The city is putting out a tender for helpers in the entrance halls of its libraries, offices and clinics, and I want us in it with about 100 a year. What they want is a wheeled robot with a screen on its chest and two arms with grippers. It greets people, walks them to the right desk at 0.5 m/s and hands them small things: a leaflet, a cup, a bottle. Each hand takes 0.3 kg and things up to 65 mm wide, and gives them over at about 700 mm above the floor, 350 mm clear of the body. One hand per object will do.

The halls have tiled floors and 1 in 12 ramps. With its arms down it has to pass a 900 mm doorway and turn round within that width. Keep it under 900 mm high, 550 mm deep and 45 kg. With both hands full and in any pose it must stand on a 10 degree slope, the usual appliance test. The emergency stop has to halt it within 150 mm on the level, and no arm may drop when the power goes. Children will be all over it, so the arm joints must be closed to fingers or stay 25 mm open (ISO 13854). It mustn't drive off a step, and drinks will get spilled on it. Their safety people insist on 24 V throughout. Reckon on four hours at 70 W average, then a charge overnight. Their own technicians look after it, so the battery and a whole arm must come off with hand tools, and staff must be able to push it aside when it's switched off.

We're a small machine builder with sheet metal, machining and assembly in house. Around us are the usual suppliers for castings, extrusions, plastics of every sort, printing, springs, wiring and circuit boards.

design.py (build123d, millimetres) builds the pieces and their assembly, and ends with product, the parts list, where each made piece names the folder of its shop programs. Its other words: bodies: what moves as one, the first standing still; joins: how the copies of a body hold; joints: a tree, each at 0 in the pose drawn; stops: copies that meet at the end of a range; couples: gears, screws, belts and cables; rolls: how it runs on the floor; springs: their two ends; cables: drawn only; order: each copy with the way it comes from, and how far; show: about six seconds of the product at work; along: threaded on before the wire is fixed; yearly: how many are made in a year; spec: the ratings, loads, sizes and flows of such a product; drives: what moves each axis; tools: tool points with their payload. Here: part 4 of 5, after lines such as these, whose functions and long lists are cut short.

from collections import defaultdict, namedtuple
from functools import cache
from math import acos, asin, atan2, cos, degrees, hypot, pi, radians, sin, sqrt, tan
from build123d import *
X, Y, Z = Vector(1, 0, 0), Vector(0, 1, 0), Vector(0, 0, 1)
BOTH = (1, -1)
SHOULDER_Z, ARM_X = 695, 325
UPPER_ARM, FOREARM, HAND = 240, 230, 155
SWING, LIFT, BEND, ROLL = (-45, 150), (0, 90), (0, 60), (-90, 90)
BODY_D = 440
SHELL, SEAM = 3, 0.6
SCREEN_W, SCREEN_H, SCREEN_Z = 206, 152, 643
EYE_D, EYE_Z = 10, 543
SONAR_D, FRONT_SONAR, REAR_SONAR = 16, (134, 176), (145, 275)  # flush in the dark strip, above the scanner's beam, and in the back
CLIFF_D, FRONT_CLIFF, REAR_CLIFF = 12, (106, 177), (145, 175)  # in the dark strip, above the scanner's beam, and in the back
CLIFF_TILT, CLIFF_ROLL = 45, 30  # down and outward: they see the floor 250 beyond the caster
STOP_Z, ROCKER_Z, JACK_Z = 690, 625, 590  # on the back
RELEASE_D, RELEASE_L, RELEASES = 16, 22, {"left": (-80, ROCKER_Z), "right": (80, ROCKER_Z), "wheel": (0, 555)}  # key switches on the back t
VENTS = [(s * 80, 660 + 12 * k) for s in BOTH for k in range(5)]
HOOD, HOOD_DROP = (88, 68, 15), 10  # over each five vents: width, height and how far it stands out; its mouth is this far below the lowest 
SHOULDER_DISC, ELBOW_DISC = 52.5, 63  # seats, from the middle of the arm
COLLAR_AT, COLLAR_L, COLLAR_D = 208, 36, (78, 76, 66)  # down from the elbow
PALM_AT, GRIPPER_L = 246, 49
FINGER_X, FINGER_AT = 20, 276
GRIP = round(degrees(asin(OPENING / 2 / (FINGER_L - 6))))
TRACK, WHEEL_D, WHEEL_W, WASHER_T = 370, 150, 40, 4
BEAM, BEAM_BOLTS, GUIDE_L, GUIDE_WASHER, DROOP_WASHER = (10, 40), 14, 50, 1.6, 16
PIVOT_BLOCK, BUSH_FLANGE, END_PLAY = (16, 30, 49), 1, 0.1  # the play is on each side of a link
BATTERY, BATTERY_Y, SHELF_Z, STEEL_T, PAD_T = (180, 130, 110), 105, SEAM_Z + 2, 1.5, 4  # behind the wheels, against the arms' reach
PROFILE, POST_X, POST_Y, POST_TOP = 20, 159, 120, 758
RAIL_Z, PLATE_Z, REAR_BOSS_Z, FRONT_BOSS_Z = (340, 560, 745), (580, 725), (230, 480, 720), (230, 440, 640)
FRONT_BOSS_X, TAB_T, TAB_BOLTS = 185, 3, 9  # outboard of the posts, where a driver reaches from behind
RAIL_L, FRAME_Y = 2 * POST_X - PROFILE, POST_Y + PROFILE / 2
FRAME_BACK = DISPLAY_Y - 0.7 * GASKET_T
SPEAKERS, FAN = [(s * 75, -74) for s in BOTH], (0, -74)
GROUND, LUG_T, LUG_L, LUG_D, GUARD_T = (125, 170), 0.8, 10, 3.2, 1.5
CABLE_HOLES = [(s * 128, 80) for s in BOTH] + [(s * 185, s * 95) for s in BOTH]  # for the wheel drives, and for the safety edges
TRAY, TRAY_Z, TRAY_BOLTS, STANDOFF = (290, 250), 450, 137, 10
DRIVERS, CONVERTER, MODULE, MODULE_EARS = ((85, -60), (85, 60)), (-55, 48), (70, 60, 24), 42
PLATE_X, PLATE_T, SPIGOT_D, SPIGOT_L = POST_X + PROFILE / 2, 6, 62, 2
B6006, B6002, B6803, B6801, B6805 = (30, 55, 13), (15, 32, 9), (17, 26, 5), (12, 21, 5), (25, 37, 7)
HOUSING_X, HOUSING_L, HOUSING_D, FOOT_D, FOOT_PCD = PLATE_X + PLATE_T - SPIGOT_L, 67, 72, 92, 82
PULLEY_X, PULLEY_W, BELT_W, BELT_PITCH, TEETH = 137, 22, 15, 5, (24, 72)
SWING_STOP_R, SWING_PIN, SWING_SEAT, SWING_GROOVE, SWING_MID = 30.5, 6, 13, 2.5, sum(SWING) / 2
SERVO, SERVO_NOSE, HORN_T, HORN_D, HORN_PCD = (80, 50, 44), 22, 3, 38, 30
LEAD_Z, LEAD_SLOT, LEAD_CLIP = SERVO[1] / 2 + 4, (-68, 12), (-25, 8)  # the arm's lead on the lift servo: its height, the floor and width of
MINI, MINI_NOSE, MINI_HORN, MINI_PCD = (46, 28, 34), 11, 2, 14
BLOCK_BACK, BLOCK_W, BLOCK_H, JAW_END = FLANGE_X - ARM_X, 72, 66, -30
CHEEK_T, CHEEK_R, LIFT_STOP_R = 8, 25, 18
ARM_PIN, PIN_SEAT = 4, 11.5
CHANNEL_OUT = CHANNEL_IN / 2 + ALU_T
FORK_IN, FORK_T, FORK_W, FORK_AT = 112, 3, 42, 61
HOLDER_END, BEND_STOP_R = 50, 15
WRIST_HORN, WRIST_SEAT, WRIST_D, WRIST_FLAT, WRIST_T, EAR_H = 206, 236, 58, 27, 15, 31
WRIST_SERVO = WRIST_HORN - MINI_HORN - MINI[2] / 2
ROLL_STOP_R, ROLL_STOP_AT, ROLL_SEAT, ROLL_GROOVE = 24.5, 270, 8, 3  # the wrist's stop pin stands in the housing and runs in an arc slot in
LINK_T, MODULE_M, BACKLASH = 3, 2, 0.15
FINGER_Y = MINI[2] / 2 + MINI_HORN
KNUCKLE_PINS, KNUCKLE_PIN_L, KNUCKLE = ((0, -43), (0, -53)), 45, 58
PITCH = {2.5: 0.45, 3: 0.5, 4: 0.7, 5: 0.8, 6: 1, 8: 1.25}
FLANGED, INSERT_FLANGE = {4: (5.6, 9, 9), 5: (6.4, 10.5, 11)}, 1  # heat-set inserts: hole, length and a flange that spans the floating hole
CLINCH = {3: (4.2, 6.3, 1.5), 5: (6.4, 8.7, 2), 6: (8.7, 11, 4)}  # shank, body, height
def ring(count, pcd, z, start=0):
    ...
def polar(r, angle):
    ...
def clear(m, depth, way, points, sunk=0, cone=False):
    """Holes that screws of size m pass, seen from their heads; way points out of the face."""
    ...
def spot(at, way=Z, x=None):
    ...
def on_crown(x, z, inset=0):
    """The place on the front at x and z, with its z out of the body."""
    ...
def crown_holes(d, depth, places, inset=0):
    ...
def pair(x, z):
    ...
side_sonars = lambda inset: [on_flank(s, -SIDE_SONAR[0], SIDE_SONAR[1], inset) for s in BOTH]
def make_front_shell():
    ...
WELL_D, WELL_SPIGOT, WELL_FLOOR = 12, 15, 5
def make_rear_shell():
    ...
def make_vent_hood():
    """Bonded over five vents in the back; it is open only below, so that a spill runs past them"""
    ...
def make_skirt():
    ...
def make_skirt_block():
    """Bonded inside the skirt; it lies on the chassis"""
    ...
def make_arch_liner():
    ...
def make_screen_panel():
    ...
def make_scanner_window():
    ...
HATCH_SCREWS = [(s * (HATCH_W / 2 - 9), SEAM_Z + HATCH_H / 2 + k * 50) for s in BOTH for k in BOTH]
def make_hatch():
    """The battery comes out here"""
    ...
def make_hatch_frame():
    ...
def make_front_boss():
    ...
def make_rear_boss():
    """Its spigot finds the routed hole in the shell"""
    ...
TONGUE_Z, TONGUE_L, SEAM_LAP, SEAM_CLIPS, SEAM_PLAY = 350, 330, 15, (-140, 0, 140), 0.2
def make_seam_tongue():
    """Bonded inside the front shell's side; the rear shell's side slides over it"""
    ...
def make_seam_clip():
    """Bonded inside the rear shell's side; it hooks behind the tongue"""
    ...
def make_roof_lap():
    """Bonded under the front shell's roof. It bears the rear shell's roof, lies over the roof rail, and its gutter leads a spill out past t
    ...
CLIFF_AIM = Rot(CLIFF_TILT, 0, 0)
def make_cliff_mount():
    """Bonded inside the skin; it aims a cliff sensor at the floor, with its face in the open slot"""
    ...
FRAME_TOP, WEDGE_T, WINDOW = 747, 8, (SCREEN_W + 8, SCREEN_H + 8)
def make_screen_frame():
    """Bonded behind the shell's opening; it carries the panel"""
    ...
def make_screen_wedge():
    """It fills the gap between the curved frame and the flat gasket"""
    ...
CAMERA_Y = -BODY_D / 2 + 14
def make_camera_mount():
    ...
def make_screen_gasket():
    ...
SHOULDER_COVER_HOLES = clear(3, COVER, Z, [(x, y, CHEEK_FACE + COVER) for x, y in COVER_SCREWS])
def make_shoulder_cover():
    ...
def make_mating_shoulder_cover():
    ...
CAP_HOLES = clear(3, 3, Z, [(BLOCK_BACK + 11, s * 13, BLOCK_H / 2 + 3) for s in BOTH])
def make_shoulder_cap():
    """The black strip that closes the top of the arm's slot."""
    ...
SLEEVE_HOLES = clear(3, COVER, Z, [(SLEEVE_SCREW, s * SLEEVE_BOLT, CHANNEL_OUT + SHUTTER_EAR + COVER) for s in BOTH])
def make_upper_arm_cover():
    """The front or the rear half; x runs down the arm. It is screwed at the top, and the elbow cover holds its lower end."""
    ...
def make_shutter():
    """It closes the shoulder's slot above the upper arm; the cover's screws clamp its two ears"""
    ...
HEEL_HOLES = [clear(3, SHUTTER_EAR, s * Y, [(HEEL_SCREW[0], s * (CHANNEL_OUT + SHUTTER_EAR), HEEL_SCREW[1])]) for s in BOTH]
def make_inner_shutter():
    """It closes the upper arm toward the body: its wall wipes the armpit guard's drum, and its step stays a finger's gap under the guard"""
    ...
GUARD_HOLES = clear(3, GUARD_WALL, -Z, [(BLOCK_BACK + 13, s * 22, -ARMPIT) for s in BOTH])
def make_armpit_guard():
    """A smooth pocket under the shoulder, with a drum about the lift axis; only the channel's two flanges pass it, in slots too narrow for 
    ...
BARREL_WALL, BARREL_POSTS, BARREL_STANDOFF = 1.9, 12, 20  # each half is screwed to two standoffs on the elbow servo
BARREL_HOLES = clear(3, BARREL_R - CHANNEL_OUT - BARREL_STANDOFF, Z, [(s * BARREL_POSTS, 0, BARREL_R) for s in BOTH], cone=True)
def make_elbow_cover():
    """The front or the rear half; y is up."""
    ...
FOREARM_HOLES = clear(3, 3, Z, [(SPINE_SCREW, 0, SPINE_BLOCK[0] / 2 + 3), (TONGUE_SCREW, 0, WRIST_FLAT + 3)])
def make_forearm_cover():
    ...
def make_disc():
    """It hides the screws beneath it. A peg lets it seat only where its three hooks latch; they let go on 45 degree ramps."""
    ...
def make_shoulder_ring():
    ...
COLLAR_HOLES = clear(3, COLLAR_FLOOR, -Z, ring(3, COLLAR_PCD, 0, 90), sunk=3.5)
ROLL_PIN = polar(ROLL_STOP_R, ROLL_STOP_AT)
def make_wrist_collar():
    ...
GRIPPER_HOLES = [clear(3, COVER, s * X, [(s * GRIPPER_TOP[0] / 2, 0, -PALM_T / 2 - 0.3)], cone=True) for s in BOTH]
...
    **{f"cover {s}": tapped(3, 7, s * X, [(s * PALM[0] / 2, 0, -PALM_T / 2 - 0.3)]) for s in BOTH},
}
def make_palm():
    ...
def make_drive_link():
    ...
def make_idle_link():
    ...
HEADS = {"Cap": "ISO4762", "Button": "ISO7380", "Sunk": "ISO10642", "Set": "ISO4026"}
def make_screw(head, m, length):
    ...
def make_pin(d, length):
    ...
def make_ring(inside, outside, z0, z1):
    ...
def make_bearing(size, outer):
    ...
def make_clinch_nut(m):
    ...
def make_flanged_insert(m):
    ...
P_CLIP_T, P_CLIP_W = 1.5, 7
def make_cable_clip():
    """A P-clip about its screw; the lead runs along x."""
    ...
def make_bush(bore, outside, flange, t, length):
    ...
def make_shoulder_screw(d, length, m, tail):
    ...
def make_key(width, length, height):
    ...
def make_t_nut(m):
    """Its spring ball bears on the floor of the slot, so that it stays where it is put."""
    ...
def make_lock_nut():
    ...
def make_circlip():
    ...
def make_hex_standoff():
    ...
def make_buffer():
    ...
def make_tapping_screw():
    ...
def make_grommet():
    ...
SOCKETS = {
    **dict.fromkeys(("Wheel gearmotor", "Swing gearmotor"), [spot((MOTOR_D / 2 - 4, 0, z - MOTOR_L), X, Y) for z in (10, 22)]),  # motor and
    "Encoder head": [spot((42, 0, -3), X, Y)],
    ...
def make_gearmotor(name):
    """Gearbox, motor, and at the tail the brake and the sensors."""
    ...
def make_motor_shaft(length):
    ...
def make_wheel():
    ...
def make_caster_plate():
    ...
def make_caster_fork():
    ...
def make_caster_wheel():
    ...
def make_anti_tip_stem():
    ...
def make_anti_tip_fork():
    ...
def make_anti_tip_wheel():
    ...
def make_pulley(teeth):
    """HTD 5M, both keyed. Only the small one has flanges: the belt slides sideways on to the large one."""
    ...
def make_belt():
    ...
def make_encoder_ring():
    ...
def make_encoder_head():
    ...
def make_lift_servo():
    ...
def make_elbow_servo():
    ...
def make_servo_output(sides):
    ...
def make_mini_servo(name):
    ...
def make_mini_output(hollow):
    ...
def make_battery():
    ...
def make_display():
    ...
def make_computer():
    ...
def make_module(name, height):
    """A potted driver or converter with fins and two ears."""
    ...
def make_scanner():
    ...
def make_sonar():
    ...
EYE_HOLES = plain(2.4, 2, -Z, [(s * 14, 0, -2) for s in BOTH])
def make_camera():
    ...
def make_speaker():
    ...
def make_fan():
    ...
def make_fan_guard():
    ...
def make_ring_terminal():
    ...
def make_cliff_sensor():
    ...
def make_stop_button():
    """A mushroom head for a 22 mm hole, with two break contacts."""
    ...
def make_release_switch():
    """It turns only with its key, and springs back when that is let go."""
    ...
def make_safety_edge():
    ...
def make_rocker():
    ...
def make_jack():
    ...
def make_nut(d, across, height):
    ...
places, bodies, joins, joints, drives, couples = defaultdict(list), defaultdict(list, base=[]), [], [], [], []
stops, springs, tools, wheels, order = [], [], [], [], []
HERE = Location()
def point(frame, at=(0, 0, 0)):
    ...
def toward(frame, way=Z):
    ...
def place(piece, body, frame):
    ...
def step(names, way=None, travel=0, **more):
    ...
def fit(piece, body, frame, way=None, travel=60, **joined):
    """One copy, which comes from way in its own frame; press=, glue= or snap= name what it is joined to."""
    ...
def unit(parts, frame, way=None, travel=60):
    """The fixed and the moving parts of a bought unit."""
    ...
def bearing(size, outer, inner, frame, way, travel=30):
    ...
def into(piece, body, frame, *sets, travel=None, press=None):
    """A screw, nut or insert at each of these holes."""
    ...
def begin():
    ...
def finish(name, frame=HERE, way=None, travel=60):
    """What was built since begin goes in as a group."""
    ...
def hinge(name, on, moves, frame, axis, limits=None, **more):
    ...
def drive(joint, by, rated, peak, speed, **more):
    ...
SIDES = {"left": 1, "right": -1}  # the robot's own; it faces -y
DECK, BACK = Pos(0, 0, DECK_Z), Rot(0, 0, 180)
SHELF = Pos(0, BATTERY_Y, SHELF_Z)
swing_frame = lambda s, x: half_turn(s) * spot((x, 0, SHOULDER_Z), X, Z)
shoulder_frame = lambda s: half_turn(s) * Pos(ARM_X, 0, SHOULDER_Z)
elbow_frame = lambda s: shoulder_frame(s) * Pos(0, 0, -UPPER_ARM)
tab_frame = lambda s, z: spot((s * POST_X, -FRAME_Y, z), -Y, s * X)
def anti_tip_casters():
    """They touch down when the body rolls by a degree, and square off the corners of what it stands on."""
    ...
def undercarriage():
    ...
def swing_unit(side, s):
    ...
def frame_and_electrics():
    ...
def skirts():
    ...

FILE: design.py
def upper_arm(side, s):
    shoulder, upper, fore, frame, elbow = f"{side} shoulder", f"{side} upper arm", f"{side} forearm", shoulder_frame(s), elbow_frame(s)
    begin()
    yoke = fit("Shoulder block", shoulder, frame)
    fit("Stop pin 6x24", shoulder, frame * spot((BLOCK_BACK + SWING_SEAT, *polar(SWING_STOP_R, 90 + s * SWING_MID)), -X), Z, 25, press=yoke)
    finish(f"{side} shoulder block", frame, X, 30)
    into("Cap screw M4x20", shoulder, frame, BLOCK_HOLES["flange"], travel=45)
    begin()
    spine = fit("Upper arm channel", upper, frame)
    into("Clinch nut M3", upper, frame, CHANNEL_HOLES["nuts 1"], CHANNEL_HOLES["nuts -1"], press=spine)
    lift = unit([("Lift servo", shoulder), ("Lift servo output", upper)], frame * spot((0, 0, 0), -Y, X), Y, 60)
    hubs = []
    for j in BOTH:
        hubs.append(fit("Shoulder hub", upper, hub := frame * spot((0, j * CHANNEL_OUT, 0), j * Y, X if j > 0 else -Z), Z, 15))
        into("Sunk screw M3x16", upper, hub, HUB_HOLES[0])
        fit("Stop pin 4x12", upper, hub * Pos(*polar(LIFT_STOP_R, 45), 0.3), Z, 15, press=hubs[-1])
    bend = unit([("Elbow servo", upper), ("Elbow servo output", fore)], elbow * spot((0, 0, 0), X, -Z), Z, 50)
    into("Button screw M4x8", upper, frame, CHANNEL_HOLES["servo 1"], CHANNEL_HOLES["servo -1"])
    into("Hex standoff", upper, frame, CHANNEL_HOLES["posts 1"], CHANNEL_HOLES["posts -1"])
    finish(f"{side} upper arm", frame, X, 60)
    into("Button screw M4x14", shoulder, frame, BLOCK_HOLES["servo"])
    fit("Cable clip", shoulder, clip := frame * Pos(*LEAD_CLIP, SERVO[1] / 2), Z, 20)
    fit("Button screw M3x8", shoulder, clip * Pos(0, 0, 2 * P_CLIP_T), Z, 20)
    step([place("Armpit guard", shoulder, frame)], path=[toward(frame, way) for way in (Z * -28, X * -45, (X + Z) * -30, Y * -90)])
    into("Button screw M3x8", shoulder, frame, GUARD_HOLES)
    step([place("Inner shutter", upper, frame)], path=[toward(frame, way) for way in (X * -22, Z * -30, Y * -90)])
    into("Button screw M3x6", upper, frame, *HEEL_HOLES)
    for j, hub in zip(BOTH, hubs):
        begin()
        plate = fit("Shoulder cheek", shoulder, cheek := frame * spot((0, j * BLOCK_W / 2, 0), j * Y, X))
        outer, inner = bearing(6803, shoulder, upper, cheek, -Z, 12)
        joins.extend([[outer, plate, "press"], [inner, hub, "press"]])  # the inner ring is a j6 push fit, drawn at nominal size
        finish(f"{side} cheek {j}", cheek, Z, 20)
        into("Cap screw M4x12", shoulder, cheek, CHEEK_HOLES[0])
    fit("Shoulder cap", shoulder, frame, Z, 40)
    into("Button screw M3x8", shoulder, frame, CAP_HOLES)
    fit("Shutter", upper, frame, X, 70)
    for j in BOTH:
        step([place("Upper arm cover", upper, half := frame * spot((0, 0, 0), j * Y, -Z))], path=[toward(half, X * 10.5), toward(half, Z * 50)])
        into("Button screw M3x10", upper, half, SLEEVE_HOLES)
    for j, piece in zip(BOTH, ("Shoulder cover", "Mating shoulder cover")):
        cover = fit(piece, shoulder, half := frame * spot((0, 0, 0), j * Y, -X), Z, 60)
        into("Button screw M3x8", shoulder, half, SHOULDER_COVER_HOLES, travel=22)
        fit("Disc", shoulder, half * Pos(0, 0, SHOULDER_DISC), Z, 15, snap=cover)
    begin()
    holder = fit("Bearing holder", upper, seat := elbow * spot((-SERVO[2] / 2, 0, 0), -X, Z))
    outer, _ = bearing(6801, upper, fore, seat * Pos(0, 0, HOLDER_L - B6801[2]), Z, 15)
    finish(f"{side} elbow bearing", seat, Z, 35)
    into("Cap screw M3x35", upper, seat, HOLDER_HOLES[0], travel=45)
    fit("Elbow hub", fore, elbow * spot((SERVO[2] / 2 + HORN_T, 0, 0), X, Z), Z, 35)
    begin()
    fit("Elbow fork", fore, elbow)
    fit("Forearm block", fore, elbow * Pos(0, 0, -FORK_AT), -Z, 20)
    into("Button screw M4x10", fore, elbow, FORK_HOLES["block"])
    finish(f"{side} elbow fork", elbow, -Z, 80)
    into("Cap screw M3x40", fore, elbow, FORK_HOLES["hub"])
    fit("Stop pin 4x20", upper, seat * Pos(*polar(BEND_STOP_R, s * BEND[1] / 2), HOLDER_L - PIN_SEAT), Z, 25)  # a sliding fit, shut in by the axle: it is drawn to take the forearm off
    fit("Elbow axle", fore, axle := elbow * spot((-FORK_OUT, 0, 0), -X, Z), Z, 20)  # its greased journal slides in the inner ring
    into("Button screw M3x6", fore, axle, ELBOW_AXLE_HOLES)
    joins.append([outer, holder, "press"])
    for j in BOTH:
        fit("Elbow cover", upper, half := elbow * spot((0, 0, 0), j * Y, -j * X), Z, 60)
        into("Sunk screw M3x12", upper, half, BARREL_HOLES)
    hinge(f"{side} lift", shoulder, upper, frame, -Y, LIFT)
    hinge(f"{side} elbow", upper, fore, Pos(*point(elbow)), -X, BEND)
    drive(f"{side} lift", lift, 12, 20, 45, brake=True)
    drive(f"{side} elbow", bend, 5, 10, 60, brake=True)


def forearm(side, s):
    fore, hand, elbow = f"{side} forearm", f"{side} hand", elbow_frame(s)
    down = lambda at: elbow * Pos(0, 0, -at)
    fit("Forearm channel", fore, elbow, -Z, 30)
    into("Button screw M3x8", fore, elbow, *SPINE_HOLES["block"])
    roll = unit([("Wrist servo", fore), ("Wrist servo output", hand)], down(WRIST_SERVO) * spot((0, 0, 0), -Z, -X), Z, 45)
    into("Button screw M3x6", fore, elbow, *SPINE_HOLES["upper"])
    begin()
    housing = fit("Wrist housing", fore, seat := down(WRIST_SEAT))
    outer, inner = bearing(6805, fore, hand, seat, -Z, 15)
    fit("Stop pin 4x20", fore, seat * spot((*ROLL_PIN, ROLL_SEAT), -Z), Z, 15, press=housing)  # it keeps the hand from winding up the gripper's lead
    finish(f"{side} wrist housing", seat, -Z, 40)
    into("Button screw M3x12", fore, seat, *EAR_HOLES)
    shaft = fit("Wrist shaft", hand, down(PALM_AT), -Z, 35)
    joins.extend([[outer, housing, "press"], [inner, shaft, "press"]])  # the inner ring is a j6 push fit, drawn at nominal size
    into("Button screw M2.5x6", hand, down(PALM_AT), WRIST_SHAFT_HOLES[0], travel=48)
    for j in BOTH:
        cover = fit("Forearm cover", fore, half := elbow * spot((0, 0, 0), j * X, -Z), Z, 66)
        into("Button screw M3x8", fore, half, FOREARM_HOLES, travel=56)
        fit("Disc", fore, half * Pos(0, 0, ELBOW_DISC), Z, 15, snap=cover)
    fit("Wrist collar", fore, collar := down(COLLAR_AT + COLLAR_L), -Z, 45)
    into("Cap screw M3x10", fore, collar, COLLAR_HOLES)
    hinge(f"{side} wrist", fore, hand, down(FOREARM), -Z, ROLL)
    drive(f"{side} wrist", roll, 1, 4, 90)


def gripper(side, s):
    hand, finger, thumb, frame = f"{side} hand", f"{side} finger", f"{side} thumb", elbow_frame(s) * Pos(0, 0, -PALM_AT)
    driven, idle = (frame * spot((j * FINGER_X, 0, PIVOT_Z), -j * Y, j * X) for j in BOTH)
    palm = fit("Palm", hand, frame, -Z, 20)
    into("Cap screw M3x12", hand, frame, PALM_HOLES["shaft"], travel=52)
    servo = unit([("Gripper servo", hand), ("Gripper servo output", finger)], driven, Z, 55)
    into("Sunk screw M3x10", hand, frame, PALM_HOLES["leg"])
    for j in BOTH:
        fit("Dowel 3x14", hand, idle * spot((0, 0, j * (FINGER_Y + LINK_T - 14)), j * Z), Z, 20, press=palm)
    sectors = []
    for body, piece, pivot in ((finger, "Drive link", driven), (thumb, "Idle link", idle)):
        links = []
        for j in BOTH:
            plate = pivot * Pos(0, 0, j * (FINGER_Y + LINK_T / 2) - LINK_T / 2)
            if body == finger:
                links.append(fit(piece, body, plate, j * Z, 20))
                into("Button screw M2.5x6", body, pivot, clear(2.5, LINK_T, j * Z, ring(2, MINI_PCD, j * (FINGER_Y + LINK_T), 45)))
            else:
                begin()
                links.append(fit(piece, body, plate))
                fit("Finger bush", body, pivot * spot((0, 0, j * FINGER_Y), -j * Z), Z, 8, press=links[-1])
                finish(f"{side} idle link {j}", plate, j * Z, 20)
        begin()
        tip = fit("Fingertip", body, pivot)
        for j in BOTH:
            fit("Finger pad", body, pivot * spot((PAD[2] + 0.05 - FINGER_X, PAD_AT, j * PAD_APART / 2), -X, Y), Z, 10, glue=tip)
        finish(f"{body} tip", pivot, X, 35)
        for x, y in KNUCKLE_PINS:
            fit("Dowel 3x45", body, pivot * Pos(x, y, -KNUCKLE_PIN_L / 2), Z, 50, press=links)
        sectors.append(links[0] if body == finger else links[1])
    fit("Gripper cover", hand, frame, -Z, 142)
    into("Sunk screw M3x8", hand, frame, *GRIPPER_HOLES)
    hinge(f"{side} grip", hand, finger, driven, Z, (0, GRIP))
    hinge(thumb, hand, thumb, idle, Z, (0, GRIP))
    couples.append({"follows": thumb, "drive": f"{side} grip", "ratio": 1, "between": sectors[::-1]})
    drive(f"{side} grip", servo, 2.2, 3, 40)  # 11 N at the pads; its current is limited to 15 N
    tools.append({"on": palm, "at": point(frame, (0, 0, PIVOT_Z + PAD_AT)), "payload_kg": 0.3})


def arm_module(side, s):
    """Built and run on a bench with its swing unit, then hung on the frame by four screws."""
    plate = swing_frame(s, PLATE_X)
    begin()
    for stage in (swing_unit, upper_arm, forearm, gripper):
        stage(side, s)
    finish(f"{side} arm", plate, Z, 175)
    into("Washer M5", "base", plate, PLATE_HOLES["posts"])
    into("Button screw M5x12", "base", plate * Pos(0, 0, 1), PLATE_HOLES["posts"])


def cliff_sensors(frame, at, inset, wall):
    for s, (x, z) in zip(BOTH, pair(*at)):
        mount = fit("Cliff mount", "base", seat := frame * on_crown(x, z, inset + 0.08) * Rot(0, 0, s * CLIFF_ROLL), -Z, 30, glue=wall)
        fit("Cliff sensor", "base", seat * CLIFF_AIM, -Z, 20, glue=mount)


def flank_sonars(frame, shell):
    for seat in side_sonars(SHELL + 0.06):
        fit("Sonar", "base", frame * seat, -Z, 30, glue=shell)


def boss_frames(frame, heights):
    return [frame * Pos(0, 0, z) * Rot(0, turn, 0) for z in heights for turn in (0, 180)]


def shells():
    fit("Roof rail", "base", roof := Pos(0, 0, POST_TOP), Z, 20)
    into("Cap screw M3x8", "base", roof, ROOF_HOLES[0], travel=22)
    begin()
    shell = fit("Front shell", "base", HERE)
    bezel = fit("Screen frame", "base", HERE, Y, 200, glue=shell)
    fit("Screen panel", "base", HERE, -Y, 30, glue=bezel)
    wedges = [fit("Screen wedge", "base", Pos(0, 0, SCREEN_Z + s * (WINDOW[1] + WEDGE_T) / 2 - WEDGE_T / 2), Y, 200, glue=bezel) for s in BOTH]
    fit("Screen gasket", "base", spot((0, FRAME_BACK, SCREEN_Z), Y, X), Z, 190, glue=wedges)
    fit("Camera mount", "base", Pos(0, 0, EYE_Z), Y, 200, glue=bezel)
    fit("Camera", "base", eye := spot((0, CAMERA_Y, EYE_Z), -Y, X), -Z, 200)
    into("Tapping screw", "base", eye, EYE_HOLES)
    window = fit("Scanner window", "base", HERE, Y, 200, glue=shell)
    for at in pair(*FRONT_SONAR):
        fit("Sonar", "base", on_crown(*at, 2 * SHELL + 0.06), -Z, 30, glue=window)
    cliff_sensors(HERE, FRONT_CLIFF, 2 * SHELL, window)
    flank_sonars(HERE, shell)
    for frame in boss_frames(HERE, FRONT_BOSS_Z):
        column = fit("Front boss", "base", frame, Y, 200, glue=shell)
        fit("Insert M5", "base", frame * spot((FRONT_BOSS_X, -FRAME_Y - TAB_T, 0), Y), Z, 12, press=column)
    for frame in boss_frames(HERE, [TONGUE_Z]):
        fit("Seam tongue", "base", frame, Y, 40, glue=shell)
    fit("Roof lap", "base", HERE, Y, 40, glue=shell)
    finish("front shell", HERE, -Y, BODY_D / 2 + 30)
    for frame in (tab_frame(s, z) for s in BOTH for z in FRONT_BOSS_Z):
        into("Flange screw M5x12", "base", frame, TAB_HOLES[1])
    begin()
    shell = fit("Rear shell", "base", BACK)
    rim = fit("Hatch frame", "base", BACK, Y, 200, glue=shell)
    into("Insert M4", "base", BACK, *crown_holes(5, 6, HATCH_SCREWS, SHELL), press=rim)
    for frame in boss_frames(BACK, REAR_BOSS_Z):
        fit("Rear boss", "base", frame, Y, 200, glue=shell)
    for frame in boss_frames(HERE, [TONGUE_Z + z for z in SEAM_CLIPS]):
        fit("Seam clip", "base", frame, -Y, 40, glue=shell)
    for at in pair(*REAR_SONAR):
        fit("Sonar", "base", BACK * on_crown(*at, SHELL + 0.06), -Z, 30, glue=shell)
    cliff_sensors(BACK, REAR_CLIFF, SHELL, shell)
    for x, z in VENTS[::5]:
        fit("Vent hood", "base", BACK * on_crown(x, z - HOOD_DROP), Z, 20, glue=shell)
    flank_sonars(BACK, shell)
    for piece, at, nut in (("Stop button", (0, STOP_Z), "Button nut"), ("Charging socket", (0, JACK_Z), "Socket nut"), *[("Release switch", at, "Release nut") for at in RELEASES.values()]):
        fit(piece, "base", frame := BACK * on_crown(*at), Z, 50)
        fit(nut, "base", frame * spot((0, 0, -SHELL - 0.1), -Z), Z, 50)
    fit("Rocker switch", "base", BACK * on_crown(0, ROCKER_Z), Z, 25, snap=shell)
    finish("rear shell", HERE, Y, BODY_D / 2 + 30)
    into("Flange screw M4x10", "base", HERE, clear(4, WELL_FLOOR, Y, [(s * POST_X, FRAME_Y + WELL_FLOOR, z) for s in BOTH for z in REAR_BOSS_Z]), travel=95)
    fit("Battery", "base", SHELF, Y, 190)
    begin()
    clamp = fit("Battery clamp", "base", face := SHELF * spot((0, CLAMP_AT, 0), Y, -X))
    fit("Battery pad", "base", face * Pos(0, CLAMP_TOP - CLAMP[1] + 9, -PAD_T), -Z, 10, glue=clamp)
    finish("battery clamp", HERE, Y)
    into("Button screw M5x10", "base", face, CLAMP_HOLES)
    fit("Hatch", "base", BACK, -Y, 20)
    into("Button screw M4x10", "base", BACK, *crown_holes(5, 3, HATCH_SCREWS))


undercarriage()
frame_and_electrics()
anti_tip_casters()
skirts()
for side, s in SIDES.items():
    arm_module(side, s)
shells()


# ================================================================ cables
END, BEND_RADII, LEAD, CORE = None, 4, 7, 1.5  # a leg that ends in line with the far socket; bend radius in diameters; straight out of a socket; a single lead
harness = []  # each ends in the plug of its socket and is tied to the rails and links that it passes; plugs and ties are left off


def socket(piece, copy=0, k=0):
    """The floor of a socket, with z the way out."""
    body = next(body for body, names in bodies.items() if f"{piece}-{copy + 1}" in names)
    return body, places[piece][copy] * SOCKETS[piece][k] * Pos(0, 0, 1)


power = lambda name: ("base", places["Power board"][0] * Pos(*POWER_PLUGS[name], BOARD_T))
control = lambda name: ("base", places["Controller board"][0] * Pos(*CONTROL_PLUGS[name], BOARD_T))
tags = lambda piece, depth: ("base", places[piece][0] * spot((0, 0, -depth), -Z))
lug = lambda copy: ("base", places["Ring terminal"][copy] * spot((LUG_L, 0, LUG_D / 2 + 0.1), X))
ahead = lambda end, far: tuple((end[1] * Pos(0, 0, far)).position)


def thread_through(d, finish, start, end, points):
    through = [(start[0], start[1].position, start[1].z_axis.direction), *points, (end[0], end[1].position, -end[1].z_axis.direction)]
    harness.append({"d": d, "finish": f"{finish} rubber", "through": [[body, [round(v, 2) for v in at], [round(v, 3) for v in Vector(way).normalized()]] for body, at, way in through]})


def cable(d, finish, start, end, *legs, held=0, tail=()):
    """Straight legs with round bends. A leg is (axis, coordinate) or a point; the first bends may be held by the start's body, and the legs may end at a tail of points."""
    goal = spot(tail[0][1], -Vector(tail[0][2])) if tail else end[1]
    last, turns, points = (goal * Pos(0, 0, LEAD)).position, [start[1].position], []
    for leg in legs:
        turns.append(Vector(leg) if len(leg) == 3 else turns[-1] + leg[0] * ((last.dot(leg[0]) if leg[1] is END else leg[1]) - turns[-1].dot(leg[0])))
    turns += [last, goal.position]
    for k, (before, corner, after) in enumerate(zip(turns, turns[1:], turns[2:])):
        a, b, r = (corner - before).normalized(), (after - corner).normalized(), BEND_RADII * d
        if (half := radians(a.get_angle(b)) / 2) > 0.01:
            body, middle = start[0] if k < held else "base", corner + (b - a).normalized() * r * (1 / cos(half) - 1)
            points += [(body, corner - a * r * tan(half), a), *[(body, middle, a + b)] * (half > 0.4), (body, corner + b * r * tan(half), b)]
    thread_through(d, finish, start, end, [p for p, before in zip(points, [(None, turns[0]), *points]) if (p[1] - before[1]).length > 2.9] + list(tail))


def leads(d, start, end, *legs):
    """Two single cores side by side."""
    for s, finish in zip(BOTH, ("red", "black")):
        shift = (X + Y + Z) * s * d / 2
        aside = lambda body, at: (body, Pos(shift - at.z_axis.direction * shift.dot(at.z_axis.direction)) * at)
        cable(d, finish, aside(*start), aside(*end), *[(axis, to if to is END else to + s * d / 2) for axis, to in legs])


def shoulder_lead(side):
    """Out of the swing shaft, up the open slot of the shoulder block, and through the clip on top of the lift servo."""
    frame, r = shoulder_frame(SIDES[side]), 16
    rise = [(r * (sin(a) - 1), -r * cos(a), a) for a in (0, pi / 6, pi / 3, pi / 2)]
    way = [(-r - HOUSING_L, r - LEAD_Z, 0), *rise, *[(-x, -z, a) for x, z, a in rise[-2::-1]]]
    return [(f"{side} shoulder", point(frame, (LEAD_SLOT[0] + 3.1 + x, 0, LEAD_Z - r + z)), toward(frame, (cos(a), 0, sin(a)))) for x, z, a in way]


def arm_cables(side, s):
    """One chain from servo to servo: over the lift axis and in front of the elbow, so that it slackens as they bend, then down the hollow wrist."""
    n, shoulder, upper, fore = s < 0, f"{side} shoulder", f"{side} upper arm", f"{side} forearm"
    at = lambda body, drop, p, way: (body, (s * (ARM_X + p[0]), p[1], SHOULDER_Z - drop + p[2]), (s * way[0], *way[1:]))
    thread_through(4, "black", socket("Lift servo", n, 1), socket("Elbow servo", n), [
        at(shoulder, 0, (11, 0, LEAD_Z + 0.5), (1, 0, 0.15)), at(upper, 0, (34, 0, -44), (-0.6, 0, -1)), at(upper, 0, (12, 0, -110), (-0.1, 0, -1))])
    thread_through(4, "black", socket("Elbow servo", n, 1 + n), socket("Wrist servo", n, 1 - n), [
        at(upper, UPPER_ARM, (39, 7, 30), (0.6, -0.8, 0.1)), at(fore, UPPER_ARM, (52, -27, -17), (0.3, 0, -1)), at(fore, UPPER_ARM, (57.5, -27, -47), (0, 0, -1)),
        at(fore, UPPER_ARM, (40, -20, -100), (-0.4, 0.2, -1))])
    top = UPPER_ARM + WRIST_SERVO - MINI[2] / 2 - LEAD
    thread_through(3, "black", socket("Wrist servo", n, n), socket("Gripper servo", n), [
        at(fore, top, (24, 5, 0), (0, 0, 1)), at(fore, top, (12, 2.5, 13), (-1, -0.2, 0)), at(fore, top, (0, 0, 0), (0, 0, -1))])


cliffs = [socket("Cliff sensor", k) for k in range(4)]
leads(4, power("battery"), socket("Battery"), (Y, 194), (X, END), (Z, END))
cable(5, "grey", power("link"), control("link"), (Y, 180), (control("link")[1].position.X, 180, control("link")[1].position.Z))
cable(3, "grey", socket("Motor driver", 1, 4), socket("Motor driver", 0, 4), (Z, TRAY_Z), (X, END))
leads(3, power("wheel driver"), socket("Motor driver", 0, 0), (Y, 180), (Z, 335), (X, END), (Y, END))
cable(5, "red", power("swing driver"), socket("Motor driver", 1, 0), (Y, 190), (X, END), (Z, 600), (Y, END))
cable(5, "black", socket("Wheel gearmotor", 0), socket("Motor driver", 0, 2), (Y, 50), (X, 88), (*CABLE_HOLES[0], WHEEL_D / 2), (Z, 310), (X, END), (Y, END), held=2)
cable(5, "black", socket("Wheel gearmotor", 1), socket("Motor driver", 0, 1), (Y, 50), (X, -88), (*CABLE_HOLES[1], WHEEL_D / 2), (Z, 180), (-107, 143, 300), held=2)
cable(5, "black", power("left arm"), socket("Lift servo", 0), (Y, 180), (Z, 650), (Y, 60), (Z, END), (Y, END), tail=shoulder_lead("left"))
cable(5, "black", power("right arm"), socket("Lift servo", 1), (Y, 180), (Z, 520), (-20, 180, 560), (Z, 650), (Y, 110), (X, -60), (Y, END), (Z, END), tail=shoulder_lead("right"))
cable(5, "black", socket("Motor driver", 1, 1), socket("Swing gearmotor", 0), (Z, 628), (Y, -64), (Z, END), (X, END))
cable(5, "black", socket("Motor driver", 1, 2), socket("Swing gearmotor", 1), (Z, END), (Y, 80), (X, END))
cable(4, "red", power("logic"), socket("Converter"), (Y, 188), (Z, 500), (X, -18), (Y, 85), (X, END), (Z, 445), (Y, END))
cable(3, "red", socket("Converter", 0, 1), socket("Computer", 0, 4), (Z, 542), (X, 105), (Y, END), (Z, END))
cable(3, "red", socket("Converter", 0, 2), socket("Display"), (Z, 542), (X, 60), (Y, -160), (Z, END), (X, END))
cable(4, "black", socket("Computer", 0, 1), socket("Display", 0, 1), (X, -85), (Z, 590), (Y, -125), (X, END), (Z, END))
cable(4, "red", power("charger"), tags("Charging socket", 13), (Y, 195), (X, 35), (Z, END), (Y, 155), (X, END))
leads(CORE, power("rocker"), tags("Rocker switch", 17.1), (Y, 170), (Z, 445), (X, 29), (Z, END), (X, END))
cable(4, "yellow", power("stop"), tags("Stop button", 44), (Y, 203), (Z, 610), (Y, 150), (X, END), (Z, END))
cable(3, "grey", control("CAN"), socket("Motor driver", 1, 3), (Y, 172), (X, -35), (Z, 458), (X, END), (Y, END))
cable(3, "black", control("computer"), socket("Computer", 0, 5), (Y, 165), (Z, END), (X, 95), (Y, END))
cable(3, "black", socket("Computer"), socket("Camera"), (X, -80), (Z, END), (X, END))
cable(3, "black", socket("Computer", 0, 3), socket("Laser scanner"), (X, -115), (Z, 215), (Y, -125), (X, 45), (Y, END), (Z, END))
cable(3, "grey", control("left encoder"), socket("Encoder head", 0), (Y, 170), (Z, 580), (Y, 100), (X, END), (Z, 755), (Y, END))
cable(3, "black", socket("Computer", 0, 6), socket("Speaker", 0), (X, 115), (Z, 300), (*SPEAKERS[0], 220))
cable(3, "grey", control("left front"), socket("Sonar", 0), (Y, 185), (X, 180), (Y, 100), (Z, 320), (X, END), (Y, -155), (Z, END))
cable(3, "grey", control("left rear"), socket("Sonar", 5), (Y, 160), (X, 180), (Z, 330), (X, END), (Z, END))
cable(3, "grey", cliffs[0], control("left front cliff"), ahead(cliffs[0], 20), (Z, 320), (Y, 175), (X, 135), (Z, 455), (124, 175, 490))
cable(3, "grey", cliffs[3], control("left rear cliff"), ahead(cliffs[3], 20), (Z, 303), (X, END), (Z, END))
cable(3, "grey", control("right encoder"), socket("Encoder head", 1), (Y, 160), (Z, 592), (Y, 100), (X, END), (Z, 755), (Y, END))
cable(3, "black", socket("Computer", 0, 2), socket("Speaker", 1), (X, -102), (Z, 300), (*SPEAKERS[1], 220))
cable(3, "grey", control("right front"), socket("Sonar", 1), (Y, 170), (X, -10), (Y, 125), (X, END), (Z, 400), (Y, -155), (Z, END))
cable(3, "grey", control("right rear"), socket("Sonar", 4), (Y, 163), (X, END), (Z, END))
cable(3, "grey", cliffs[1], control("right front cliff"), ahead(cliffs[1], 20), (Z, 320), (Y, 160), (X, END), (Z, END))
cable(3, "grey", cliffs[2], control("right rear cliff"), ahead(cliffs[2], 20), (Z, 303), (X, 52), (Z, 430), (52, 160, 450), (48, 160, 474))
cable(3, "grey", control("left front side"), socket("Sonar", 2), (Y, 180), (X, 175), (Z, END), (Y, END))
cable(3, "grey", control("left rear side"), socket("Sonar", 7), (Y, 170), (X, 180), (Z, END), (Y, END))
cable(3, "grey", control("right front side"), socket("Sonar", 3), (Y, 165), (Z, 535), (X, -175), (Z, 295), (Y, END), (Z, END))
cable(3, "grey", control("right rear side"), socket("Sonar", 6), (Y, 195), (X, -180), (Y, 95), (Z, END), (Y, END))
cable(3, "grey", socket("Safety edge", 0), control("left edge"), (X, CABLE_HOLES[2][0]), (Z, 290), (Y, 165), (Z, 460), (X, 105), (Z, END), (X, END))
cable(3, "grey", socket("Safety edge", 1), control("right edge"), (X, CABLE_HOLES[3][0]), (Z, 443), (Y, 172), (X, -40), (0, 166, 465), (X, END), (Z, END))
leads(CORE, power("left release"), socket("Release switch", 0), (Y, 200), (Z, END), (Y, 175), (X, END))
leads(CORE, power("right release"), socket("Release switch", 1), (Y, 205), (X, END), (Y, 175), (Z, END))
leads(CORE, power("wheel release"), socket("Release switch", 2), (Y, 175), (Z, END), (X, END))
cable(3, "red", power("left swing brake"), socket("Swing gearmotor", 0, 1), (Y, 165), (Z, 303), (Y, -50), (Z, END), (X, END))
cable(3, "red", power("right swing brake"), socket("Swing gearmotor", 1, 1), (Y, 165), (X, END), (Z, 305), (Y, 70), (Z, END))
cable(3, "red", socket("Wheel gearmotor", 0, 1), power("left wheel brake"), (Y, 45), (X, 90), (CABLE_HOLES[0][0] + 3, CABLE_HOLES[0][1] - 4, WHEEL_D / 2), (Z, 298), (X, END), (Y, 165), (Z, END), held=2)
cable(3, "red", socket("Wheel gearmotor", 1, 1), power("right wheel brake"), (Y, 45), (X, -90), (CABLE_HOLES[1][0] - 3, CABLE_HOLES[1][1] - 4, WHEEL_D / 2), (Z, 298), (X, END), (Y, 165), (Z, END), held=2)
leads(CORE, control("fan"), socket("Fan"), (Y, 155), (Z, 580), (Y, 60), (Z, 320), (X, 38), (Y, END), (Z, END))
cable(2.5, "green", lug(1), lug(0), (Z, END))
for side, s in SIDES.items():
    arm_cables(side, s)

# Supply rails
#   Battery  24 V 15 Ah, 30 A fuse, 2 x 4 mm2; the rocker switch works the main relay; a 3 A charger feeds it through a 5 A fuse and a diode, and blocks driving
#   Logic    24 V, stays on at a stop: 5 A fuse to the converter (12 V 8 A: computer, display; 0.75 mm2), 1 A fuse to the controller (5 V 2 A, 3.3 V, fan)
#   Drive    24 V 30 A, through two relays in series, one on each break contact of the stop button. After a reset on the screen the controller
#            closes the first, charges the rail through 10 ohm, and closes the second; it reads both contacts and each relay's far side, and
#            does not start with a welded relay. Fuses of 15 A to the wheel driver (1.5 mm2), 7.5 A to the swing driver (0.75 mm2) and 5 A to each arm
#            Once the relays are open, a chopper holds the rail under 31 V: its 10 ohm take the 7 J of a stop from full speed in 75 ms
#   Brakes   24 V 2 A from the drive rail, through a relay whose coil hangs on a break contact of the stop button, and a diode to each of three groups:
#            left arm, right arm, wheels. While its release key is held, a group is fed from ahead of the main relay, by the battery or the charger
#   Ground   the plated holes of the power board, and a lead from one of them to the chassis
# Consumers: every brake is spring-applied, and closes when its own supply is cut
#   Wheel motors with encoders (2.5 A, 7 A peak)           Motor driver-1, a 5 mm cable each, through the chassis
#   Swing motors with Hall sensors (3 A peak)              Motor driver-2, a 5 mm cable each
#   Wheel and swing brakes (0.25 A), release switches      power board, a cable each
#   Lift and elbow servos with brakes (2.5 and 1.5 A peak), wrist and gripper servos (0.7 A peak), all of 24 V, each with its encoder and driver
#                                                          one chain an arm, power, brake supply and RS-485, from a 5 A outlet through the swing shaft;
#                                                          cores of 0.5 mm2, and 0.35 mm2 through the wrist
#   Swing encoders, eight sonars, four cliff sensors,      controller board, a cable each; the inertial unit is on the board. A pressed or broken safety
#   two safety edges, fan                                  edge, or an arm that is pushed off its place, drops the stop and brake relays
#   Both motor drivers                                     CAN from the controller; power from the drive rail
#   Display, camera, scanner, controller, two speakers     computer, a cable each
# The wheel brakes, 3.2 N m each, stop it from 0.59 m/s in 80 mm, and down a ramp of 1 in 12 in 130 mm (200 on smooth tile)
# The controller brakes at 1.2 m/s2 at most; on a ramp, backward, or with an arm raised it keeps to 0.3 m/s and 0.4 m/s2
# It stands on a tilt of 18 degrees, and of 10.5 with both loaded arms out and every caster trailing the worst way
cables = harness

if __name__ == "__main__":
    assembly = Compound(children=[
        *[at * make_chassis() for at in places["Chassis"]],  # Chassis
        *[at * make_grommet() for at in places["Grommet"]],  # Grommet
        *[at * make_pivot_block() for at in places["Pivot block"]],  # Pivot block
        *[at * make_buffer() for at in places["Buffer"]],  # Buffer
        *[at * make_swing_link() for at in places["Swing link"]],  # Swing link
        *[at * make_axle_beam() for at in places["Axle beam"]],  # Axle beam
        *[at * make_bush(10.05, 12, 18, BUSH_FLANGE, 9) for at in places["Pivot bush"]],  # Pivot bush
        *[at * make_bearing(B6002, True) for at in places["Bearing 6002 outer"]],  # Bearing 6002 outer
        *[at * make_bearing(B6002, False) for at in places["Bearing 6002 inner"]],  # Bearing 6002 inner
        *[at * make_circlip() for at in places["Circlip"]],  # Circlip
        *[at * make_wheel_axle() for at in places["Wheel axle"]],  # Wheel axle
        *[at * make_gearmotor("Wheel gearmotor") for at in places["Wheel gearmotor"]],  # Wheel gearmotor
        *[at * make_motor_shaft(18) for at in places["Wheel gearmotor shaft"]],  # Wheel gearmotor shaft
        *[at * make_key(*AXLE_KEY[:2], AXLE_KEY[0]) for at in places["Key 5x5x20"]],  # Key 5x5x20
        *[at * make_shoulder_screw(10, 25, 8, 13) for at in places["Pivot screw"]],  # Pivot screw
        *[at * make_wheel() for at in places["Wheel"]],  # Wheel
        *[at * make_ring(6.6, 25, 0, WASHER_T) for at in places["Axle washer"]],  # Axle washer
        *[at * make_wheel_spring() for at in places["Wheel spring"]],  # Wheel spring
        *[at * make_ring(6.4, 12, 0, GUIDE_WASHER) for at in places["Washer M6"]],  # Washer M6
        *[at * make_ring(8.4, DROOP_WASHER, 0, GUIDE_WASHER) for at in places["Washer M8"]],  # Washer M8
        *[at * make_shoulder_screw(8, GUIDE_L, 6, 11) for at in places["Guide screw"]],  # Guide screw
        *[at * make_nut(6, 10, 5.2) for at in places["Nut M6"]],  # Nut M6
        *[at * make_arch_liner() for at in places["Arch liner"]],  # Arch liner
        *[at * make_caster_plate() for at in places["Caster plate"]],  # Caster plate
        *[at * make_caster_fork() for at in places["Caster fork"]],  # Caster fork
        *[at * make_caster_wheel() for at in places["Caster wheel"]],  # Caster wheel
        *[at * make_corner_leg() for at in places["Corner leg"]],  # Corner leg

        *[at * make_anti_tip_stem() for at in places["Anti-tip stem"]],  # Anti-tip stem
        *[at * make_anti_tip_fork() for at in places["Anti-tip fork"]],  # Anti-tip fork
        *[at * make_anti_tip_wheel() for at in places["Anti-tip wheel"]],  # Anti-tip wheel
        *[at * make_speaker() for at in places["Speaker"]],  # Speaker
        *[at * make_cliff_sensor() for at in places["Cliff sensor"]],  # Cliff sensor
        *[at * make_cliff_mount() for at in places["Cliff mount"]],  # Cliff mount
        *[at * make_fan() for at in places["Fan"]],  # Fan
        *[at * make_fan_guard() for at in places["Fan guard"]],  # Fan guard
        *[at * make_ring_terminal() for at in places["Ring terminal"]],  # Ring terminal
        *[at * make_scanner_bracket() for at in places["Scanner bracket"]],  # Scanner bracket
        *[at * make_scanner() for at in places["Laser scanner"]],  # Laser scanner
        *[at * make_battery_tray() for at in places["Battery tray"]],  # Battery tray
        *[at * make_battery() for at in places["Battery"]],  # Battery
        *[at * make_battery_strap() for at in places["Battery strap"]],  # Battery strap
        *[at * make_battery_clamp() for at in places["Battery clamp"]],  # Battery clamp
        *[at * make_battery_pad() for at in places["Battery pad"]],  # Battery pad
        *[at * make_post() for at in places["Post"]],  # Post
        *[at * make_t_nut(4) for at in places["T-nut"]],  # T-nut
        *[at * make_t_nut(5) for at in places["T-nut M5"]],  # T-nut M5
        *[at * make_rail() for at in places["Rail"]],  # Rail
        *[at * make_post_washer() for at in places["Post washer"]],  # Post washer
        *[at * make_boss_tab() for at in places["Boss tab"]],  # Boss tab
        *[at * make_roof_rail() for at in places["Roof rail"]],  # Roof rail
        *[at * make_screen_bracket() for at in places["Screen bracket"]],  # Screen bracket
        *[at * make_ring(4.3, 9, 0, 0.8) for at in places["Washer M4"]],  # Washer M4
        *[at * make_ring(5.3, 10, 0, 1) for at in places["Washer M5"]],  # Washer M5
        *[at * make_display() for at in places["Display"]],  # Display
        *[at * make_computer() for at in places["Computer"]],  # Computer
        *[at * make_swing_housing() for at in places["Swing housing"]],  # Swing housing
        *[at * make_bearing(B6006, True) for at in places["Bearing 6006 outer"]],  # Bearing 6006 outer
        *[at * make_bearing(B6006, False) for at in places["Bearing 6006 inner"]],  # Bearing 6006 inner
        *[at * make_outer_spacer() for at in places["Outer spacer"]],  # Outer spacer
        *[at * make_swing_shaft() for at in places["Swing shaft"]],  # Swing shaft
        *[at * make_inner_spacer() for at in places["Inner spacer"]],  # Inner spacer
        *[at * make_shoulder_plate() for at in places["Shoulder plate"]],  # Shoulder plate
        *[at * make_encoder_ring() for at in places["Encoder ring"]],  # Encoder ring
        *[at * make_encoder_head() for at in places["Encoder head"]],  # Encoder head
        *[at * make_key(*SHAFT_KEY[:2], SHAFT_KEY_H) for at in places["Key 8x7x18"]],  # Key 8x7x18
        *[at * make_pulley(TEETH[1]) for at in places["Pulley 72"]],  # Pulley 72
        *[at * make_lock_nut() for at in places["Lock nut"]],  # Lock nut
        *[at * make_motor_bracket() for at in places["Motor bracket"]],  # Motor bracket
        *[at * make_gearmotor("Swing gearmotor") for at in places["Swing gearmotor"]],  # Swing gearmotor
        *[at * make_motor_shaft(34) for at in places["Swing gearmotor shaft"]],  # Swing gearmotor shaft
        *[at * make_pulley(TEETH[0]) for at in places["Pulley 24"]],  # Pulley 24
        *[at * make_belt() for at in places["Belt"]],  # Belt
        *[at * make_shoulder_ring() for at in places["Shoulder ring"]],  # Shoulder ring
        *[at * make_board_tray() for at in places["Board tray"]],  # Board tray
        *[at * make_ring(3, 4.2, 0, 10) for at in places["Standoff M3x10"]],  # Standoff M3x10
        *[at * make_module("Motor driver", MODULE[2]) for at in places["Motor driver"]],  # Motor driver
        *[at * make_module("Converter", MODULE[2] + 4) for at in places["Converter"]],  # Converter
        *[at * make_power_board() for at in places["Power board"]],  # Power board
        *[at * make_controller_board() for at in places["Controller board"]],  # Controller board
        *[at * make_skirt() for at in places["Skirt"]],  # Skirt
        *[at * make_skirt_block() for at in places["Skirt block"]],  # Skirt block
        *[at * make_flanged_insert(4) for at in places["Flanged insert M4"]],  # Flanged insert M4
        *[at * make_safety_edge() for at in places["Safety edge"]],  # Safety edge
        *[at * make_ring(4, 5, -6, 0) for at in places["Insert M4"]],  # Insert M4
        *[at * make_shoulder_block() for at in places["Shoulder block"]],  # Shoulder block
        *[at * make_pin(6, 24) for at in places["Stop pin 6x24"]],  # Stop pin 6x24
        *[at * make_upper_arm_channel() for at in places["Upper arm channel"]],  # Upper arm channel
        *[at * make_lift_servo() for at in places["Lift servo"]],  # Lift servo
        *[at * make_servo_output(2) for at in places["Lift servo output"]],  # Lift servo output
        *[at * make_shoulder_hub() for at in places["Shoulder hub"]],  # Shoulder hub
        *[at * make_pin(4, 12) for at in places["Stop pin 4x12"]],  # Stop pin 4x12
        *[at * make_elbow_servo() for at in places["Elbow servo"]],  # Elbow servo
        *[at * make_servo_output(1) for at in places["Elbow servo output"]],  # Elbow servo output
        *[at * make_hex_standoff() for at in places["Hex standoff"]],  # Hex standoff
        *[at * make_shoulder_cheek() for at in places["Shoulder cheek"]],  # Shoulder cheek
        *[at * make_bearing(B6803, True) for at in places["Bearing 6803 outer"]],  # Bearing 6803 outer
        *[at * make_bearing(B6803, False) for at in places["Bearing 6803 inner"]],  # Bearing 6803 inner
        *[at * make_shoulder_cap() for at in places["Shoulder cap"]],  # Shoulder cap
        *[at * make_shutter() for at in places["Shutter"]],  # Shutter
        *[at * make_inner_shutter() for at in places["Inner shutter"]],  # Inner shutter
        *[at * make_armpit_guard() for at in places["Armpit guard"]],  # Armpit guard
        *[at * make_cable_clip() for at in places["Cable clip"]],  # Cable clip
        *[at * make_upper_arm_cover() for at in places["Upper arm cover"]],  # Upper arm cover
        *[at * make_shoulder_cover() for at in places["Shoulder cover"]],  # Shoulder cover
        *[at * make_mating_shoulder_cover() for at in places["Mating shoulder cover"]],  # Mating shoulder cover
        *[at * make_disc() for at in places["Disc"]],  # Disc
        *[at * make_bearing_holder() for at in places["Bearing holder"]],  # Bearing holder
        *[at * make_bearing(B6801, True) for at in places["Bearing 6801 outer"]],  # Bearing 6801 outer
        *[at * make_bearing(B6801, False) for at in places["Bearing 6801 inner"]],  # Bearing 6801 inner
        *[at * make_elbow_hub() for at in places["Elbow hub"]],  # Elbow hub
        *[at * make_elbow_fork() for at in places["Elbow fork"]],  # Elbow fork
        *[at * make_forearm_block() for at in places["Forearm block"]],  # Forearm block
        *[at * make_pin(4, 20) for at in places["Stop pin 4x20"]],  # Stop pin 4x20
        *[at * make_elbow_axle() for at in places["Elbow axle"]],  # Elbow axle
        *[at * make_elbow_cover() for at in places["Elbow cover"]],  # Elbow cover
        *[at * make_forearm_channel() for at in places["Forearm channel"]],  # Forearm channel
        *[at * make_mini_servo("Wrist servo") for at in places["Wrist servo"]],  # Wrist servo
        *[at * make_mini_output(True) for at in places["Wrist servo output"]],  # Wrist servo output
        *[at * make_wrist_housing() for at in places["Wrist housing"]],  # Wrist housing
        *[at * make_bearing(B6805, True) for at in places["Bearing 6805 outer"]],  # Bearing 6805 outer
        *[at * make_bearing(B6805, False) for at in places["Bearing 6805 inner"]],  # Bearing 6805 inner
        *[at * make_wrist_shaft() for at in places["Wrist shaft"]],  # Wrist shaft
        *[at * make_forearm_cover() for at in places["Forearm cover"]],  # Forearm cover
        *[at * make_wrist_collar() for at in places["Wrist collar"]],  # Wrist collar
        *[at * make_palm() for at in places["Palm"]],  # Palm
        *[at * make_mini_servo("Gripper servo") for at in places["Gripper servo"]],  # Gripper servo
        *[at * make_mini_output(False) for at in places["Gripper servo output"]],  # Gripper servo output
        *[at * make_drive_link() for at in places["Drive link"]],  # Drive link
        *[at * make_fingertip() for at in places["Fingertip"]],  # Fingertip
        *[at * make_finger_pad() for at in places["Finger pad"]],  # Finger pad
        *[at * make_idle_link() for at in places["Idle link"]],  # Idle link
        *[at * make_bush(3.04, 4.53, 7.5, 0.75, LINK_T) for at in places["Finger bush"]],  # Finger bush
        *[at * make_gripper_cover() for at in places["Gripper cover"]],  # Gripper cover
        *[at * make_front_shell() for at in places["Front shell"]],  # Front shell
        *[at * make_screen_frame() for at in places["Screen frame"]],  # Screen frame
        *[at * make_screen_panel() for at in places["Screen panel"]],  # Screen panel
        *[at * make_screen_wedge() for at in places["Screen wedge"]],  # Screen wedge
        *[at * make_screen_gasket() for at in places["Screen gasket"]],  # Screen gasket
        *[at * make_camera_mount() for at in places["Camera mount"]],  # Camera mount
        *[at * make_camera() for at in places["Camera"]],  # Camera
        *[at * make_tapping_screw() for at in places["Tapping screw"]],  # Tapping screw
        *[at * make_scanner_window() for at in places["Scanner window"]],  # Scanner window
        *[at * make_sonar() for at in places["Sonar"]],  # Sonar
        *[at * make_front_boss() for at in places["Front boss"]],  # Front boss
        *[at * make_seam_tongue() for at in places["Seam tongue"]],  # Seam tongue
        *[at * make_seam_clip() for at in places["Seam clip"]],  # Seam clip
        *[at * make_roof_lap() for at in places["Roof lap"]],  # Roof lap
        *[at * make_flanged_insert(5) for at in places["Insert M5"]],  # Insert M5
        *[at * make_rear_shell() for at in places["Rear shell"]],  # Rear shell
        *[at * make_hatch_frame() for at in places["Hatch frame"]],  # Hatch frame
        *[at * make_rear_boss() for at in places["Rear boss"]],  # Rear boss
        *[at * make_vent_hood() for at in places["Vent hood"]],  # Vent hood
        *[at * make_stop_button() for at in places["Stop button"]],  # Stop button
        *[at * make_nut(22, 27, 5) for at in places["Button nut"]],  # Button nut
        *[at * make_release_switch() for at in places["Release switch"]],  # Release switch
        *[at * make_nut(RELEASE_D, 19, 3) for at in places["Release nut"]],  # Release nut
        *[at * make_jack() for at in places["Charging socket"]],  # Charging socket
        *[at * make_nut(8, 13, 4) for at in places["Socket nut"]],  # Socket nut
        *[at * make_rocker() for at in places["Rocker switch"]],  # Rocker switch
        *[at * make_hatch() for at in places["Hatch"]],  # Hatch
        *[at * make_screw("Button", 2.5, 6) for at in places["Button screw M2.5x6"]],  # Button screw M2.5x6
        *[at * make_screw("Button", 3, 10) for at in places["Button screw M3x10"]],  # Button screw M3x10
        *[at * make_screw("Button", 3, 12) for at in places["Button screw M3x12"]],  # Button screw M3x12
        *[at * make_screw("Button", 3, 6) for at in places["Button screw M3x6"]],  # Button screw M3x6
        *[at * make_screw("Button", 3, 8) for at in places["Button screw M3x8"]],  # Button screw M3x8
        *[at * make_screw("Button", 4, 10) for at in places["Button screw M4x10"]],  # Button screw M4x10
        *[at * make_screw("Button", 4, 14) for at in places["Button screw M4x14"]],  # Button screw M4x14
        *[at * make_screw("Button", 4, 8) for at in places["Button screw M4x8"]],  # Button screw M4x8
        *[at * make_screw("Button", 5, 10) for at in places["Button screw M5x10"]],  # Button screw M5x10
        *[at * make_screw("Button", 5, 12) for at in places["Button screw M5x12"]],  # Button screw M5x12
        *[at * make_screw("Button", 6, 12) for at in places["Button screw M6x12"]],  # Button screw M6x12
        *[at * make_screw("Button", 6, 16) for at in places["Button screw M6x16"]],  # Button screw M6x16
        *[at * make_screw("Cap", 3, 10) for at in places["Cap screw M3x10"]],  # Cap screw M3x10
        *[at * make_screw("Cap", 3, 12) for at in places["Cap screw M3x12"]],  # Cap screw M3x12
        *[at * make_screw("Cap", 3, 20) for at in places["Cap screw M3x20"]],  # Cap screw M3x20
        *[at * make_screw("Cap", 3, 35) for at in places["Cap screw M3x35"]],  # Cap screw M3x35
        *[at * make_screw("Cap", 3, 40) for at in places["Cap screw M3x40"]],  # Cap screw M3x40
        *[at * make_screw("Cap", 3, 8) for at in places["Cap screw M3x8"]],  # Cap screw M3x8
        *[at * make_screw("Cap", 4, 12) for at in places["Cap screw M4x12"]],  # Cap screw M4x12
        *[at * make_screw("Cap", 4, 20) for at in places["Cap screw M4x20"]],  # Cap screw M4x20
        *[at * make_screw("Cap", 4, 50) for at in places["Cap screw M4x50"]],  # Cap screw M4x50
        *[at * make_screw("Cap", 5, 16) for at in places["Cap screw M5x16"]],  # Cap screw M5x16
        *[at * make_screw("Cap", 5, 20) for at in places["Cap screw M5x20"]],  # Cap screw M5x20
        *[at * make_screw("Cap", 5, 35) for at in places["Cap screw M5x35"]],  # Cap screw M5x35
        *[at * make_screw("Cap", 5, 40) for at in places["Cap screw M5x40"]],  # Cap screw M5x40
        *[at * make_screw("Cap", 8, 16) for at in places["Cap screw M8x16"]],  # Cap screw M8x16
        *[at * make_clinch_nut(3) for at in places["Clinch nut M3"]],  # Clinch nut M3
        *[at * make_clinch_nut(5) for at in places["Clinch nut M5"]],  # Clinch nut M5
        *[at * make_clinch_nut(6) for at in places["Clinch nut M6"]],  # Clinch nut M6
        *[at * make_pin(3, 12) for at in places["Dowel 3x12"]],  # Dowel 3x12
        *[at * make_pin(3, 14) for at in places["Dowel 3x14"]],  # Dowel 3x14
        *[at * make_pin(3, KNUCKLE_PIN_L) for at in places["Dowel 3x45"]],  # Dowel 3x45
        *[at * make_screw("Flange", 4, 10) for at in places["Flange screw M4x10"]],  # Flange screw M4x10
        *[at * make_screw("Flange", 5, 12) for at in places["Flange screw M5x12"]],  # Flange screw M5x12
        *[at * make_screw("Set", 4, 6) for at in places["Set screw M4x6"]],  # Set screw M4x6
        *[at * make_screw("Sunk", 3, 10) for at in places["Sunk screw M3x10"]],  # Sunk screw M3x10
        *[at * make_screw("Sunk", 3, 12) for at in places["Sunk screw M3x12"]],  # Sunk screw M3x12
        *[at * make_screw("Sunk", 3, 16) for at in places["Sunk screw M3x16"]],  # Sunk screw M3x16
        *[at * make_screw("Sunk", 3, 8) for at in places["Sunk screw M3x8"]],  # Sunk screw M3x8
    ])


def made(material, finish, *names):
    return {name: {"folder": name.lower().replace(" ", "_"), "material": material, "finish": finish} for name in names}


def threads(*sets):
    return [{"male": False, "d": h.d, "pitch": PITCH[h.d], "from": list(p), "to": list(Vector(p) - h.way * h.depth)} for h in sets for p in h.points]


def thread(male, d, pitch, z0, z1):
    return [{"male": male, "d": d, "pitch": pitch, "from": [0, 0, z0], "to": [0, 0, z1]}]


def bought(name, grams, finish, material="steel", threads=None, **more):
    return {"bought": name, "grams": grams, "finish": finish, "material": material, **({"threads": threads} if threads else {}), **more}


WHEEL_MOTOR = "geared brushless motor 24 V 60 W, 40:1, keyed 12 mm shaft, with encoder and spring-applied brake of 3.2 N m at the shaft"
SWING_MOTOR = "geared brushless motor 24 V 30 W, 100:1, keyed 12 mm shaft for 500 N radial, with Hall sensors and spring-applied brake"
LIFT_SERVO, ELBOW_SERVO = (f"RS-485 bus servo 24 V, {ratio}:1, {torque} N m, with 12-bit absolute encoder and spring-applied brake on a core of its own" for ratio, torque in ((300, 12), (200, 5)))
ROLL_SERVO = "hollow-shaft RS-485 bus servo 24 V, 200:1 self-locking, 1 N m rated, 4 N m peak"
GRIPPER_SERVO = "RS-485 bus servo 24 V, 450:1 self-locking, 2.2 N m rated, with current limit"
CASTER, ENCODER = "swivel caster 75 mm, top plate", "absolute magnetic ring encoder 5 V"
ANTI_TIP = "swivel caster 40 mm, 25 kg, with an M8 stem"
PRINTED, LIGHT_ALLOY, BLACK = "PA12", "aluminium 6061-T6", "black plastic"

product = {
    "name": "Dual-arm service robot",
    "yearly": 100,
    "pieces": {
        **made("ABS", "white plastic", "Front shell", "Rear shell", "Skirt", "Hatch", "Shoulder cover", "Mating shoulder cover", "Upper arm cover", "Forearm cover"),
        **made("ABS", BLACK, "Elbow cover", "Arch liner", "Screen frame", "Screen wedge"),
        **made("acrylic", BLACK, "Screen panel", "Scanner window"),
        **made(PRINTED, "white paint", "Shutter", "Inner shutter", "Armpit guard", "Gripper cover", "Fingertip", "Vent hood"),
        **made(PRINTED, "black paint", "Shoulder ring", "Shoulder cap", "Disc", "Cliff mount"),
        **made(PRINTED, "white plastic", "Front boss", "Rear boss", "Skirt block", "Hatch frame", "Camera mount", "Seam tongue", "Seam clip", "Roof lap"),
        **made("acetal (POM)", BLACK, "Wrist collar"),
        **made("foam", "black foam", "Screen gasket", "Battery pad"),
        **made("rubber", "grey rubber", "Finger pad"),
        **made("mild steel S235", "black paint", "Chassis"),
        **made("steel DC01", "zinc steel", "Scanner bracket"),
        **made("free-cutting steel 11SMnPb30", "zinc steel", "Post washer"),
        **made("steel C45", "blackened steel", "Wheel axle", "Swing shaft", "Elbow axle"),
        **made("spring steel", "steel", "Wheel spring"),
        **made("aluminium 6063-T6", "aluminium", "Post", "Rail", "Roof rail"),
        **made("aluminium 5052-H32", "aluminium", "Screen bracket", "Board tray", "Upper arm channel", "Elbow fork", "Forearm channel", "Battery tray", "Battery strap",
               "Battery clamp", "Boss tab", "Motor bracket"),
        **made(LIGHT_ALLOY, "aluminium", "Swing link", "Axle beam", "Pivot block", "Shoulder plate", "Swing housing", "Inner spacer", "Outer spacer", "Shoulder block", "Shoulder cheek", "Shoulder hub",
               "Elbow hub", "Bearing holder", "Forearm block", "Wrist housing", "Wrist shaft", "Palm", "Drive link", "Idle link", "Corner leg"),
        **made("FR4", "green plastic", "Power board", "Controller board"),
        **{name: {"bought": f"{HEADS[name.split()[0]]} {name.split()[2]}"} for name in places if " screw M" in name and name.split()[0] in HEADS},
        **{f"Flange screw M{m}x{length}": bought(f"flanged button screw ISO 7380-2, M{m} by {length}", grams, "blackened steel", threads=thread(True, m, PITCH[m], 0, -length))
           for m, length, grams in ((4, 10, 1.7), (5, 12, 3.2))},
        **{name: {"bought": f"ISO2338 {name.split()[1]}"} for name in places if name.startswith("Dowel")},
        **{f"Clinch nut M{m}": {"bought": f"CLINCH M{m}"} for m in CLINCH},
        **{f"Bearing {size} {race}": {"bought": f"BEARING {size}"} for size in (6002, 6801, 6803, 6805) for race in ("outer", "inner")},
        "Bearing 6006 outer": bought("ball bearing 6006-2RS, 30 x 55 x 13", 80, "steel"),
        "Bearing 6006 inner": bought("ball bearing 6006-2RS, 30 x 55 x 13", 36, "steel"),
        **{f"Stop pin {d}x{length}": bought(f"hardened dowel pin ISO 8734 {d} x {length}", round(0.0062 * d * d * length, 1), "steel", "bearing steel 100Cr6") for d, length in ((6, 24), (4, 12), (4, 20))},
        **{f"Washer M{m}": {"bought": f"ISO7089 M{m}"} for m in (4, 5, 6, 8)},
        "Tapping screw": {"bought": "TAPPING 2.2x6.5"},
        "Insert M4": {"bought": "INSERT M4x6"},
        **{name: bought(f"flanged heat-set insert M{m}, {FLANGED[m][1]} long, flange {FLANGED[m][2]}", grams, "brass", "brass", thread(False, m, PITCH[m], 0, -FLANGED[m][1]))
           for name, m, grams in (("Flanged insert M4", 4, 1.3), ("Insert M5", 5, 1.8))},
        "Standoff M3x10": {"bought": "STANDOFF M3x10"},
        "Hex standoff": bought("hex standoff M3 x 20, male and female", 1.3, "aluminium", "aluminium", thread(True, 3, 0.5, 0, -6) + thread(False, 3, 0.5, BARREL_STANDOFF, BARREL_STANDOFF - 8)),
        "Buffer": {"bought": "FOOT 16x9"},
        "Rocker switch": {"bought": "SWITCH rocker"},
        "Charging socket": {"bought": "JACK 5.5x2.1"},
        "Nut M6": {"bought": "ISO4032 M6"},
        "Socket nut": {"bought": "ISO4035 M8x1"},
